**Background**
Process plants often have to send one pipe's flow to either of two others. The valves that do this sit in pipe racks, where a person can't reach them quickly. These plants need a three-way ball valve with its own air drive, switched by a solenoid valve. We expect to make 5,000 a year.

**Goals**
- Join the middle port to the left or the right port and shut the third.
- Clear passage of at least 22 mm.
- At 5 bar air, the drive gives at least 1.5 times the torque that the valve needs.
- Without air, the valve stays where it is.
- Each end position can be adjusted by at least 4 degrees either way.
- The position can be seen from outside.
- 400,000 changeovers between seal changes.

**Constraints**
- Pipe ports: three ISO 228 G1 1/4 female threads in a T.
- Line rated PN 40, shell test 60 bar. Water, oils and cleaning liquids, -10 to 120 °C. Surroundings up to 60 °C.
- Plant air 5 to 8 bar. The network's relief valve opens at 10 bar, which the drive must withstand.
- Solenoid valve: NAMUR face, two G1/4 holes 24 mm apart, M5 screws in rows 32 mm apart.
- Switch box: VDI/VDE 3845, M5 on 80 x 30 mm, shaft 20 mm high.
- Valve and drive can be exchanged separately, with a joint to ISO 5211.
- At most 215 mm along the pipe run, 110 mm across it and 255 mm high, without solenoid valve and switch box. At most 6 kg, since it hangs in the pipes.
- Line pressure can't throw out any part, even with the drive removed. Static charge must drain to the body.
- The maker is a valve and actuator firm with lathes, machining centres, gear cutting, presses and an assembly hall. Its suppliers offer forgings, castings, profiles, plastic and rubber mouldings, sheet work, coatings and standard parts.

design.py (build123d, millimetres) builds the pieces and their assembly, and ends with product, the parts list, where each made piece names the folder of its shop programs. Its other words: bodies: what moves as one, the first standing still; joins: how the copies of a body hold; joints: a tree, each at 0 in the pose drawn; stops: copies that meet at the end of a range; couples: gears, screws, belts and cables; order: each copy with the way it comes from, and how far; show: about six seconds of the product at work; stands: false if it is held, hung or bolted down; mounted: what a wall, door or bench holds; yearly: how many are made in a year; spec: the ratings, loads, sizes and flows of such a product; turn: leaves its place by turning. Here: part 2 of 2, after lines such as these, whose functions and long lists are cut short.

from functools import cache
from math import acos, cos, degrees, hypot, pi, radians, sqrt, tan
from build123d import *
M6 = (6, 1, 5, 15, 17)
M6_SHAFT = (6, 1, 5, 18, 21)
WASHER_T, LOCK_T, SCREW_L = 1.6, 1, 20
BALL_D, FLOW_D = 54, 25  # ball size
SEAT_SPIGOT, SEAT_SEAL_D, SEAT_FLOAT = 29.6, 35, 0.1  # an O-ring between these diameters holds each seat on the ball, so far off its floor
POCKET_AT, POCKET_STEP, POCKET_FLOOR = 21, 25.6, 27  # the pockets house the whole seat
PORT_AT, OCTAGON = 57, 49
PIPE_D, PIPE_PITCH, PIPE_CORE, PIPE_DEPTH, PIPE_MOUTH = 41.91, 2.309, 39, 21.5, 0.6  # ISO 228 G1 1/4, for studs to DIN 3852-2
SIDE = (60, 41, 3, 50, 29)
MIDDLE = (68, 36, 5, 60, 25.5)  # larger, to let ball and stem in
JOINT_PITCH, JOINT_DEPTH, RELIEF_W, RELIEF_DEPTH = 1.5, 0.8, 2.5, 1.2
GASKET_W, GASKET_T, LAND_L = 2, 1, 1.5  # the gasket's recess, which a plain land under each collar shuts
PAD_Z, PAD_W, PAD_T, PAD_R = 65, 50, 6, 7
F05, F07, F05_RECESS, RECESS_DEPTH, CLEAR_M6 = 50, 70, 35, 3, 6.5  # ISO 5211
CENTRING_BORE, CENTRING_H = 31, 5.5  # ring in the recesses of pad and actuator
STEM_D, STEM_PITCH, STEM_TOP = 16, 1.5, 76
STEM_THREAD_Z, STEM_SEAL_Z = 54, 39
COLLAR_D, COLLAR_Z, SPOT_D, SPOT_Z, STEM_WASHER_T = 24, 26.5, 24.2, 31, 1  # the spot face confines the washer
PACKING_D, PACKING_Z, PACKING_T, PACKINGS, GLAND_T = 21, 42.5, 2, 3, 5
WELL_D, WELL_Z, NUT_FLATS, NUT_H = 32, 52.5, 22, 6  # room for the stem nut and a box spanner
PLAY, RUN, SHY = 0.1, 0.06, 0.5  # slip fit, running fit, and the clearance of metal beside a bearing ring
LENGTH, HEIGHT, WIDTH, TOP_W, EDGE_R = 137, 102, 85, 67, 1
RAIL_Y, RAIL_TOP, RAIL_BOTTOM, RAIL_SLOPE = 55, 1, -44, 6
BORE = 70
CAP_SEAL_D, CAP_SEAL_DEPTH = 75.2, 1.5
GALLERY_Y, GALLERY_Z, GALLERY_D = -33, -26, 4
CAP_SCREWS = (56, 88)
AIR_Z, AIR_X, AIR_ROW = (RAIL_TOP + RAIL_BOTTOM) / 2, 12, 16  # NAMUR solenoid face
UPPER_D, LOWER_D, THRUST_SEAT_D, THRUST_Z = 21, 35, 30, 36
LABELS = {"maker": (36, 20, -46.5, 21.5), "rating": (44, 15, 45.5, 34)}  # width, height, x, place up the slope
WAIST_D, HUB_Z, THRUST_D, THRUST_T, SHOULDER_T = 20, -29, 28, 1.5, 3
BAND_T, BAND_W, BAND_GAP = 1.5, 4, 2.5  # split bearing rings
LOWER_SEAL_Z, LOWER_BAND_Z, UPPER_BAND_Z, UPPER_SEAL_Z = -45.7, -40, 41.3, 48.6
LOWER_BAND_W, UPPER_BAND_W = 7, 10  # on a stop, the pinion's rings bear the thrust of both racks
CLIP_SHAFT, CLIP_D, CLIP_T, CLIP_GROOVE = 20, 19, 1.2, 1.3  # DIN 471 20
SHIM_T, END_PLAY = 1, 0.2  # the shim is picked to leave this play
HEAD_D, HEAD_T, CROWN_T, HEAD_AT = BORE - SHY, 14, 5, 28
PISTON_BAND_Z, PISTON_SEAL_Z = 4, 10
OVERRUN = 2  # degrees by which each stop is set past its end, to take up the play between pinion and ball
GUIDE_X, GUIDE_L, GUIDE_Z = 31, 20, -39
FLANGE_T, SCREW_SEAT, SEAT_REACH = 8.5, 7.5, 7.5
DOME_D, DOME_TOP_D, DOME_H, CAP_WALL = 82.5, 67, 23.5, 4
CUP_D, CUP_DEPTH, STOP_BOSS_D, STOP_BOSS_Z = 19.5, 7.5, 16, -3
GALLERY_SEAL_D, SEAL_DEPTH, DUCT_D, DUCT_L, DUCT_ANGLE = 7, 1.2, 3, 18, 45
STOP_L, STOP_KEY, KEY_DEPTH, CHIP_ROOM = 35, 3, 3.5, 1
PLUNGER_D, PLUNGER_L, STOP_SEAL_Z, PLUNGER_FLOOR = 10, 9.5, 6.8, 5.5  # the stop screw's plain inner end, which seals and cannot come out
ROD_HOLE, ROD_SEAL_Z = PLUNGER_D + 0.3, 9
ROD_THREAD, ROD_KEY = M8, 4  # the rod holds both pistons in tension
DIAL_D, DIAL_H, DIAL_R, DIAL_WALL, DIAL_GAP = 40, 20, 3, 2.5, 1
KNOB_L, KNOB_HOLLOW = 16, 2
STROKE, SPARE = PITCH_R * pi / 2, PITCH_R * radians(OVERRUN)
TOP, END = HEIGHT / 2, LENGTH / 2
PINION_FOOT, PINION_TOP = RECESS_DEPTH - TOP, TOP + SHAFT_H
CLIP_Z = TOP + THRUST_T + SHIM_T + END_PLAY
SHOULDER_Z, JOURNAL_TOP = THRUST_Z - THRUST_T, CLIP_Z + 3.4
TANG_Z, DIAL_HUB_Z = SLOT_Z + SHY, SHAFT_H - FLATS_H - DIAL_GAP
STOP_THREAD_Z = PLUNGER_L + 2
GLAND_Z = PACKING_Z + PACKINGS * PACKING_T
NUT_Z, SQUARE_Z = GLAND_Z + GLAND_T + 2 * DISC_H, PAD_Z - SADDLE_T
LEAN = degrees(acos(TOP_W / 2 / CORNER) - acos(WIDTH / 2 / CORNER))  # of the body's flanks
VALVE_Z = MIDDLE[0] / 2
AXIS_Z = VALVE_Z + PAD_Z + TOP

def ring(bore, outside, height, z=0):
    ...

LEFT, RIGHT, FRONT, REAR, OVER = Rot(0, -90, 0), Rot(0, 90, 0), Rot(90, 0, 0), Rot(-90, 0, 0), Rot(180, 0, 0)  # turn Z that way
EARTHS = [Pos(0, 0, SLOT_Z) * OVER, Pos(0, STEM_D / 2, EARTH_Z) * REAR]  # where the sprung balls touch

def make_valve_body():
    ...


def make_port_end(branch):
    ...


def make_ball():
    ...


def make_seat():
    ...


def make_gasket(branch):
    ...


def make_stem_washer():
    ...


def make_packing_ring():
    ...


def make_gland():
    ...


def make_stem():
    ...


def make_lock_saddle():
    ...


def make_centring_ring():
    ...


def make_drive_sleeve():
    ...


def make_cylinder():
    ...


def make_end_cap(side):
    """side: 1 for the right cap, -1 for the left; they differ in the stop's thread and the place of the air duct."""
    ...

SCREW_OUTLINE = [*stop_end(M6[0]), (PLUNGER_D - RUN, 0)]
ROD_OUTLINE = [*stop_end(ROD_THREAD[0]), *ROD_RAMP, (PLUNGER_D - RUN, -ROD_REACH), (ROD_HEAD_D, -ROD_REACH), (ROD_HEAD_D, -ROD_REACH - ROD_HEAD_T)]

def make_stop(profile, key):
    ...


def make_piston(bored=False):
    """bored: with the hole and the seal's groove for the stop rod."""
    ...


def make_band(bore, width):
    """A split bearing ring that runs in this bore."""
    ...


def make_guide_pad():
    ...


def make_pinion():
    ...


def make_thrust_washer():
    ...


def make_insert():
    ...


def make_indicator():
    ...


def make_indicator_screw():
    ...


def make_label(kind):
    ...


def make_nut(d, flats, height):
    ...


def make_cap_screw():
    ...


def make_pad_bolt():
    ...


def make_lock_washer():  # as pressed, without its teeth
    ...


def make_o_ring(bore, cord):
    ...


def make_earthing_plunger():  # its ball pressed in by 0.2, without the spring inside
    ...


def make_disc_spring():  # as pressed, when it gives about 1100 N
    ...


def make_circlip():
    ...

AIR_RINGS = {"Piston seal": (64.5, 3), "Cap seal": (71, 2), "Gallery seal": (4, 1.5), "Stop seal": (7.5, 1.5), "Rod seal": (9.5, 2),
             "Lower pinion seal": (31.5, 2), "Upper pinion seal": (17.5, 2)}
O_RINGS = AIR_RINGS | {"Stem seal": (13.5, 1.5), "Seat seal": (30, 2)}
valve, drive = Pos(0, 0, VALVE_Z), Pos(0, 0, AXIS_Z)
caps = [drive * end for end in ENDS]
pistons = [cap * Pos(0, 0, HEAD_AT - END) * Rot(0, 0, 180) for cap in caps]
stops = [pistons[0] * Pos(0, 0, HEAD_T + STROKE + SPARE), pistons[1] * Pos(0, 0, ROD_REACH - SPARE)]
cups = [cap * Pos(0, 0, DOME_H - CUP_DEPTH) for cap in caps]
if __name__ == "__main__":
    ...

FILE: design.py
    bolts = [valve * at * Pos(0, 0, PAD_Z - PAD_T) * OVER for at in PolarLocations(F05 / 2, 4, 45)]
    dial = drive * Pos(0, 0, TOP + DIAL_GAP)
    flank = drive * Rot(90 - LEAN, 0, 0) * Pos(0, 0, WIDTH / 2)
    seal = {name: make_o_ring(*size) for name, size in O_RINGS.items()}
    side_port, side_gasket, seat, packing, disc = make_port_end(SIDE), make_gasket(SIDE), make_seat(), make_packing_ring(), make_disc_spring()
    band, pad, thrust, insert = make_band(BORE, BAND_W), make_guide_pad(), make_thrust_washer(), make_insert()
    screw, nut, bolt, washer = make_cap_screw(), make_nut(6, 10, 5.2), make_pad_bolt(), ring(6.4, 12, WASHER_T)
    assembly = Compound(children=[
        valve * make_valve_body(),  # Valve body-1
        *[valve * way * Rot(0, 0, 22.5) * side_port for way in (LEFT, RIGHT)],  # Side port end
        valve * FRONT * make_port_end(MIDDLE),  # Middle port end-1
        *[valve * way * Pos(0, 0, SIDE[1] - GASKET_T) * side_gasket for way in (LEFT, RIGHT)],  # Side gasket
        valve * FRONT * Pos(0, 0, MIDDLE[1] - GASKET_T) * make_gasket(MIDDLE),  # Middle gasket-1
        *[valve * way * seat for way in (LEFT, RIGHT, FRONT, REAR)],  # Seat
        *[valve * way * Pos(0, 0, (POCKET_STEP - SEAT_FLOAT + POCKET_FLOOR) / 2) * seal["Seat seal"] for way in (LEFT, RIGHT, FRONT, REAR)],  # Seat seal
        valve * make_ball(),  # Ball-1
        valve * make_stem(),  # Stem-1
        *[valve * at * make_earthing_plunger() for at in EARTHS],  # Earthing plunger
        valve * Pos(0, 0, SPOT_Z - STEM_WASHER_T) * make_stem_washer(),  # Stem washer-1
        valve * Pos(0, 0, STEM_SEAL_Z) * seal["Stem seal"],  # Stem seal-1
        *[valve * Pos(0, 0, PACKING_Z + k * PACKING_T) * packing for k in range(PACKINGS)],  # Packing ring
        valve * Pos(0, 0, GLAND_Z) * make_gland(),  # Gland-1
        valve * Pos(0, 0, GLAND_Z + GLAND_T) * disc,  # Disc spring-1
        valve * Pos(0, 0, NUT_Z) * OVER * disc,  # Disc spring-2
        valve * Pos(0, 0, NUT_Z) * make_nut(STEM_D, NUT_FLATS, NUT_H),  # Stem nut-1
        valve * Pos(0, 0, SQUARE_Z) * make_lock_saddle(),  # Lock saddle-1
        valve * Pos(0, 0, PAD_Z) * make_drive_sleeve(),  # Drive sleeve-1
        valve * Pos(0, 0, PAD_Z - RECESS_DEPTH + CENTRING_H) * OVER * make_centring_ring(),  # Centring ring-1
        drive * make_cylinder(),  # Cylinder-1
        drive * make_pinion(),  # Pinion-1
        drive * Pos(0, 0, LOWER_BAND_Z) * make_band(LOWER_D, LOWER_BAND_W),  # Lower bearing ring-1
        drive * Pos(0, 0, UPPER_BAND_Z) * make_band(UPPER_D, UPPER_BAND_W),  # Upper bearing ring-1
        drive * Pos(0, 0, LOWER_SEAL_Z) * seal["Lower pinion seal"],  # Lower pinion seal-1
        drive * Pos(0, 0, UPPER_SEAL_Z) * seal["Upper pinion seal"],  # Upper pinion seal-1
        *[drive * Pos(0, 0, z) * thrust for z in (SHOULDER_Z, TOP)],  # Thrust washer
        drive * Pos(0, 0, TOP + THRUST_T) * ring(CLIP_SHAFT, THRUST_D, SHIM_T),  # Shim washer-1
        drive * Pos(0, 0, CLIP_Z) * make_circlip(),  # Circlip-1
        pistons[0] * make_piston(),  # Piston-1
        pistons[1] * make_piston(bored=True),  # Bored piston-1
        pistons[1] * Pos(0, 0, ROD_SEAL_Z) * seal["Rod seal"],  # Rod seal-1
        *[at * Pos(0, 0, PISTON_BAND_Z) * band for at in pistons],  # Piston band
        *[at * Pos(0, 0, PISTON_SEAL_Z) * seal["Piston seal"] for at in pistons],  # Piston seal
        *[at * Pos(GUIDE_X, 0, GUIDE_Z) * RIGHT * pad for at in pistons],  # Guide pad
        caps[0] * make_end_cap(-1),  # Left end cap-1
        caps[1] * make_end_cap(1),  # Right end cap-1
        *[at * Pos(0, 0, -CAP_SEAL_DEPTH / 2) * seal["Cap seal"] for at in caps],  # Cap seal
        *[at * Pos(side * GALLERY_Y, GALLERY_Z, SEAL_DEPTH / 2) * seal["Gallery seal"] for at, side in zip(caps, (-1, 1))],  # Gallery seal
        *[at * hole * Pos(0, 0, SCREW_SEAT) * screw for at in caps for hole in GridLocations(*CAP_SCREWS, 2, 2)],  # Cap screw
        stops[0] * make_stop(SCREW_OUTLINE, STOP_KEY),  # Stop screw-1
        stops[1] * make_stop(ROD_OUTLINE, ROD_KEY),  # Stop rod-1
        *[at * Pos(0, 0, STOP_SEAL_Z) * seal["Stop seal"] for at in stops],  # Stop seal
        cups[0] * washer,  # Washer-1
        cups[0] * Pos(0, 0, WASHER_T) * Rot(0, 0, 30) * nut,  # Stop nut-1
        cups[1] * ring(8.4, 16, WASHER_T),  # Rod washer-1
        cups[1] * Pos(0, 0, WASHER_T) * Rot(0, 0, 30) * make_nut(8, 13, 6.8),  # Rod nut-1
        *[at * make_lock_washer() for at in bolts],  # Lock washer
        *[at * Pos(0, 0, LOCK_T) * Rot(0, 0, 30) * bolt for at in bolts],  # Pad bolt
        dial * make_indicator(),  # Indicator-1
        *[dial * Rot(0, 0, a) * insert for a in (0, 180)],  # Yellow insert
        *[dial * Rot(0, 0, a) * insert for a in (90, 270)],  # Black insert
        dial * Pos(0, 0, DIAL_H) * make_indicator_screw(),  # Indicator screw-1
        flank * Pos(*LABELS["maker"][2:]) * make_label("maker"),  # Name label-1
        flank * Pos(*LABELS["rating"][2:]) * make_label("rating"),  # Rating label-1
    ])


def made(folder, material, finish, **more):
    return {"folder": folder, "material": material, "finish": finish, **more}


def stainless(name, **more):
    return {"bought": name, "material": "stainless steel 304", "finish": "stainless steel", **more}


def thread(male, d, pitch, start, end, way=(0, 0, 1)):
    return {"male": male, "d": d, "pitch": pitch, "from": [start * v for v in way], "to": [end * v for v in way]}


def port_threads(branch):
    return [thread(True, branch[3], JOINT_PITCH, branch[4], branch[1] - LAND_L - RELIEF_W), thread(False, PIPE_D, PIPE_PITCH, PORT_AT, PORT_AT - PIPE_DEPTH)]


def stop_hole(size):
    return [thread(False, *size[:2], PLUNGER_FLOOR, DOME_H - CUP_DEPTH)]


def stop_shank(size):
    return [thread(True, *size[:2], STOP_L, STOP_THREAD_Z)]


def thrust_at(bar):
    return round(bar / 10 * pi * BORE ** 2 / 4)


def copies(name, last, first=1):
    return [f"{name}-{k}" for k in range(first, last + 1)]


def put(way, travel, *names):
    """One step for each name, or for each list of names."""
    return [{"put": n if isinstance(n, list) else [n], "from": way, "travel": travel} for n in names]


STEEL = ("stainless steel 316", "stainless steel")
STRONG = ("stainless steel 17-4PH", "stainless steel")  # bar bought aged, H1025
PTFE, ACETAL = ("PTFE", "white plastic"), ("acetal (POM)", "white plastic")
BLUE, BLACK = ("aluminium A380", "#1c3488 paint"), "#202022 plastic"
WEST, EAST, SOUTH, NORTH, ABOVE, BELOW = (-1, 0, 0), (1, 0, 0), (0, -1, 0), (0, 1, 0), (0, 0, 1), (0, 0, -1)
SIDES = [(1, "left", WEST), (2, "right", EAST)]
PISTONS = {1: "Piston-1", 2: "Bored piston-1"}
STOP_LOCKS = {1: ("Washer-1", "Stop nut-1"), 2: ("Rod washer-1", "Rod nut-1")}
PORTS = [(3, "Middle port end-1", "Middle gasket-1", SOUTH), *[(k, f"Side port end-{k}", f"Side gasket-{k}", way) for k, _, way in SIDES]]
INSERTS = copies("Yellow insert", 2) + copies("Black insert", 2)
PINION_RINGS = ["Upper bearing ring-1", "Upper pinion seal-1", "Lower bearing ring-1", "Lower pinion seal-1"]

product = {
    "name": "Pneumatic three-way L-port ball valve",
    "yearly": 5000,
    "pieces": {
        "Valve body": made("valve_body", *STEEL, threads=[thread(False, b[3], JOINT_PITCH, b[1] - LAND_L - SHY, b[4] - JOINT_PITCH, way)
                                                          for b, way in ((SIDE, WEST), (SIDE, EAST), (MIDDLE, SOUTH))]),
        "Side port end": made("side_port_end", *STEEL, threads=port_threads(SIDE)),
        "Middle port end": made("middle_port_end", *STEEL, threads=port_threads(MIDDLE)),
        "Side gasket": made("side_gasket", *PTFE),
        "Middle gasket": made("middle_gasket", *PTFE),
        "Seat": made("seat", *PTFE),
        "Ball": made("ball", *STEEL),
        "Stem": made("stem", *STRONG, threads=[thread(True, STEM_D, STEM_PITCH, SQUARE_Z, STEM_THREAD_Z)]),
        "Stem washer": made("stem_washer", *PTFE),
        "Packing ring": made("packing_ring", *PTFE),
        "Gland": made("gland", "stainless steel 304", "stainless steel"),
        "Lock saddle": made("lock_saddle", "stainless steel 304", "stainless steel"),
        "Drive sleeve": made("drive_sleeve", *STRONG),
        "Centring ring": made("centring_ring", "stainless steel 304", "stainless steel"),
        "Cylinder": made("cylinder", "aluminium 6063-T6", "anodised aluminium"),
        "Left end cap": made("left_end_cap", *BLUE, threads=stop_hole(M6)),
        "Right end cap": made("right_end_cap", *BLUE, threads=stop_hole(ROD_THREAD)),
        "Stop screw": made("stop_screw", *STRONG, threads=stop_shank(M6)),
        "Stop rod": made("stop_rod", *STRONG, threads=stop_shank(ROD_THREAD)),
        "Piston": made("piston", "aluminium A380", "aluminium"),
        "Bored piston": made("bored_piston", "aluminium A380", "aluminium"),
        "Pinion": made("pinion", "alloy steel 42CrMo4", "nickel", threads=[thread(False, *M6[:2], PINION_TOP, PINION_TOP - M6_SHAFT[3])]),
        "Piston band": made("piston_band", *ACETAL, flexible=True),
        "Lower bearing ring": made("lower_bearing_ring", *ACETAL, flexible=True),
        "Upper bearing ring": made("upper_bearing_ring", *ACETAL, flexible=True),
        "Thrust washer": made("thrust_washer", *ACETAL),
        "Guide pad": made("guide_pad", *ACETAL),
        "Indicator": made("indicator", "ABS", BLACK),
        "Yellow insert": made("insert", "ABS", "#dcdc10 plastic"),
        "Black insert": made("insert", "ABS", BLACK),
        "Indicator screw": made("indicator_screw", "PA6", BLACK, threads=[thread(True, *M6[:2], -DIAL_GAP, -KNOB_L)]),
        "Name label": made("name_label", "PET", "#e8e9e4 plastic"),
        "Rating label": made("rating_label", "PET", "#ebebeb plastic"),
        **{name: {"bought": f"ORING {bore}x{cord}", "material": "rubber NBR" if name in AIR_RINGS else "rubber FKM"} for name, (bore, cord) in O_RINGS.items()},
        "Cap screw": stainless("ISO4762 M6x20"),  # set with thread locker
        "Stop nut": stainless("ISO4032 M6"),
        "Washer": stainless("ISO7089 M6"),
        "Rod nut": stainless("ISO4032 M8"),  # locked with 15 Nm
        "Rod washer": stainless("ISO7089 M8"),
        "Pad bolt": stainless("ISO4017 M6x20"),
        "Stem nut": stainless("hexagon locknut ISO 8434-1 M16x1.5, 22 x 6", threads=[thread(False, STEM_D, STEM_PITCH, 0, NUT_H)]),
        "Earthing plunger": stainless("smooth ball plunger 3 x 7, stroke 0.7"),
        "Lock washer": stainless("serrated lock washer DIN 6798 A 6.4"),
        "Disc spring": stainless("disc spring DIN 2093 31.5 x 16.3 x 1.25, free height 2.15", material="stainless spring steel 301"),
        "Shim washer": stainless("shim washer DIN 988 20 x 28 x 1"),
        "Circlip": stainless("circlip DIN 471 20 x 1.2", material="stainless spring steel 301", flexible=True),
    },
    "bodies": {
        "frame": ["Valve body-1", "Cylinder-1"],
        "spindle": ["Pinion-1", *PINION_RINGS, "Shim washer-1", "Circlip-1", "Indicator-1", *INSERTS, "Indicator screw-1", "Drive sleeve-1",
                    "Stem-1", "Stem seal-1", *copies("Earthing plunger", 2), "Stem nut-1", "Lock saddle-1", *copies("Disc spring", 2), "Ball-1"],
        "left piston": ["Piston-1", "Piston band-1", "Piston seal-1", "Guide pad-1"],
        "right piston": ["Bored piston-1", "Piston band-2", "Piston seal-2", "Guide pad-2", "Rod seal-1"],
    },
    "joins": [*[[name, "Indicator-1", "snap"] for name in INSERTS], *[[f"Guide pad-{k}", name, "snap"] for k, name in PISTONS.items()],
              *[[name, "Stem-1", "press"] for name in copies("Earthing plunger", 2)],
              ["Name label-1", "Cylinder-1", "glue"], ["Rating label-1", "Cylinder-1", "glue"]],
    "joints": [  # ranges as set: the stop rod moves the inner end from -5 to 5 degrees, the stop screw the outer end from 85 to 95
        {"name": "turn", "type": "hinge", "on": "frame", "moves": "spindle", "at": [0, 0, AXIS_Z], "axis": ABOVE, "range": [-OVERRUN, 90 + OVERRUN]},
        *[{"name": f"{side} stroke", "type": "slide", "on": "frame", "moves": f"{side} piston", "at": [way[0] * HEAD_AT, 0, AXIS_Z],
           "axis": way, "range": [-SPARE, STROKE + SPARE]} for _, side, way in SIDES],
    ],
    "couples": [{"follows": f"{side} stroke", "drive": "turn", "ratio": STROKE / 90, "between": [PISTONS[k], "Pinion-1"]} for k, side, _ in SIDES],
    "stops": [  # the pinion passes each stop on to the other piston
        {"joint": "left stroke", "at": STROKE + SPARE, "between": ["Piston-1", "Stop screw-1"]},
        {"joint": "right stroke", "at": -SPARE, "between": ["Bored piston-1", "Stop rod-1"]},
    ],
    "order": [
        {"put": ["Valve body-1"]},
        *put(SOUTH, 70, "Seat seal-4", "Seat-4"),
        {"group": "stem", "steps": [{"put": ["Stem-1"]}, *put(ABOVE, 50, "Stem washer-1", "Stem seal-1"),
                                    *put(BELOW, 10, "Earthing plunger-1"), *put(NORTH, 10, "Earthing plunger-2")]},
        {"put": ["@stem"], "path": [[0, 0, -(STEM_TOP + TANG_Z) / 2], [0, -60, 0]]},
        *put(ABOVE, 40, *copies("Packing ring", PACKINGS), "Gland-1", *copies("Disc spring", 2), "Stem nut-1", "Lock saddle-1"),
        *put(SOUTH, 70, "Ball-1"),
        # each port end carries its seat in, and is wrenched shut over its gasket, metal to metal
        *[{"group": f"port {k}", "steps": [{"put": [end]}, *put([-v for v in way], 15, f"Seat seal-{k}", f"Seat-{k}")]} for k, end, _, way in PORTS],
        *[step for k, _, gasket, way in PORTS for step in put(way, 40, gasket, f"@port {k}")],
        *put(ABOVE, 20, "Centring ring-1", "Drive sleeve-1"),
        {"group": "pinion", "steps": [{"put": ["Pinion-1"]}, *put(ABOVE, 40, "Thrust washer-1", *PINION_RINGS[:2]), *put(BELOW, 20, *PINION_RINGS[2:])]},
        {"group": "left piston", "steps": [{"put": ["Piston-1"]}, *put(WEST, 20, "Piston band-1", "Piston seal-1"), *put(NORTH, 10, "Guide pad-1")]},
        {"group": "right piston", "steps": [{"put": ["Bored piston-1"]}, *put(EAST, 20, "Piston band-2", "Piston seal-2", "Rod seal-1"),
                                            *put(SOUTH, 10, "Guide pad-2"), *put(WEST, 125, "Stop rod-1"), *put(EAST, 45, "Stop seal-2")]},
        {"group": "left cap", "steps": [{"put": ["Stop screw-1"]}, *put(WEST, 45, "Stop seal-1", "Left end cap-1")]},
        {"group": "actuator", "steps": [
            {"put": ["Cylinder-1"]},
            *put(BELOW, 130, "@pinion"),
            *put(ABOVE, 25, "Thrust washer-2", "Shim washer-1", "Circlip-1"),
            # bore, teeth and seals are greased; both racks are engaged together and wound in by turning the pinion
            *[step for _, side, way in SIDES for step in put(way, 100, f"@{side} piston")],
            # the right cap is drawn on by turning the stop rod with a key through the cap's thread
            *[step for (k, _, way), cap in zip(SIDES, ("@left cap", "Right end cap-1")) for step in
              put(way, 40, [f"Cap seal-{k}", f"Gallery seal-{k}"], cap, copies("Cap screw", 4 * k, 4 * k - 3), *STOP_LOCKS[k])],
        ]},
        *put(ABOVE, 30, "@actuator"),
        *[{"put": [name], "path": [[0, 0, -SCREW_L], [0, y, 0]]} for k, y in enumerate((70, 70, -70, -70), 1) for name in (f"Lock washer-{k}", f"Pad bolt-{k}")],
        *put(ABOVE, 25, "Indicator-1", INSERTS, "Indicator screw-1"),
        *put(SOUTH, 30, ["Name label-1", "Rating label-1"]),
    ],
    "show": [{"move": {"turn": 90}, "seconds": 1.5}, {"move": {"turn": 0}, "seconds": 1.5}] * 2,
    "stands": False,
    "mounted": copies("Side port end", 2),  # the pipe in the middle port holds it too
    "spec": {
        "mates": [["Cylinder-1", "NAMUR pad", [0, -RAIL_Y, AXIS_Z + AIR_Z], SOUTH], ["Cylinder-1", "F07 actuator", [0, 0, AXIS_Z - TOP], BELOW],
                  ["Valve body-1", "F05 valve top", [0, 0, AXIS_Z - TOP], ABOVE],
                  *[["Cylinder-1", "G1/4 port", [x, -RAIL_Y, AXIS_Z + AIR_Z], SOUTH] for x in (-AIR_X, AIR_X)],
                  *[[name, "G1 1/4"] for name in (*copies("Side port end", 2), "Middle port end-1")]],
        "work": [{"drive": "right stroke", "by": "fluid", "out": "turn", "travel": 90 + 2 * OVERRUN, "newtons": 25000, "rated": 2 * thrust_at(6)}],
        "loads": [{"in": "Valve body-1", "bar": 40}, {"in": "Cylinder-1", "bar": 10}, {"joint": "turn", "newton_metres": 25},
                  *[{"joint": f"{side} stroke", "newtons": thrust_at(10)} for _, side, _ in SIDES]],
        "flows": [{"of": "water", "bar": 40, "in": [0, 5 - PORT_AT, VALVE_Z], "out": [x * (PORT_AT - 5), 0, VALVE_Z],
                   "open": {"turn": angle}, "shut": {"turn": 90 - angle}, "bore": FLOW_D} for x, angle in ((-1, 0), (1, 90))]
        + [{"of": "air", "bar": 10, "in": [port, 5 - RAIL_Y, AXIS_Z + AIR_Z], "out": [room, 0, AXIS_Z + 22], "bore": DUCT_D}
           for port, room in ((-AIR_X, -20), (AIR_X, 5 - END), (AIR_X, END - 5))],
    },
}
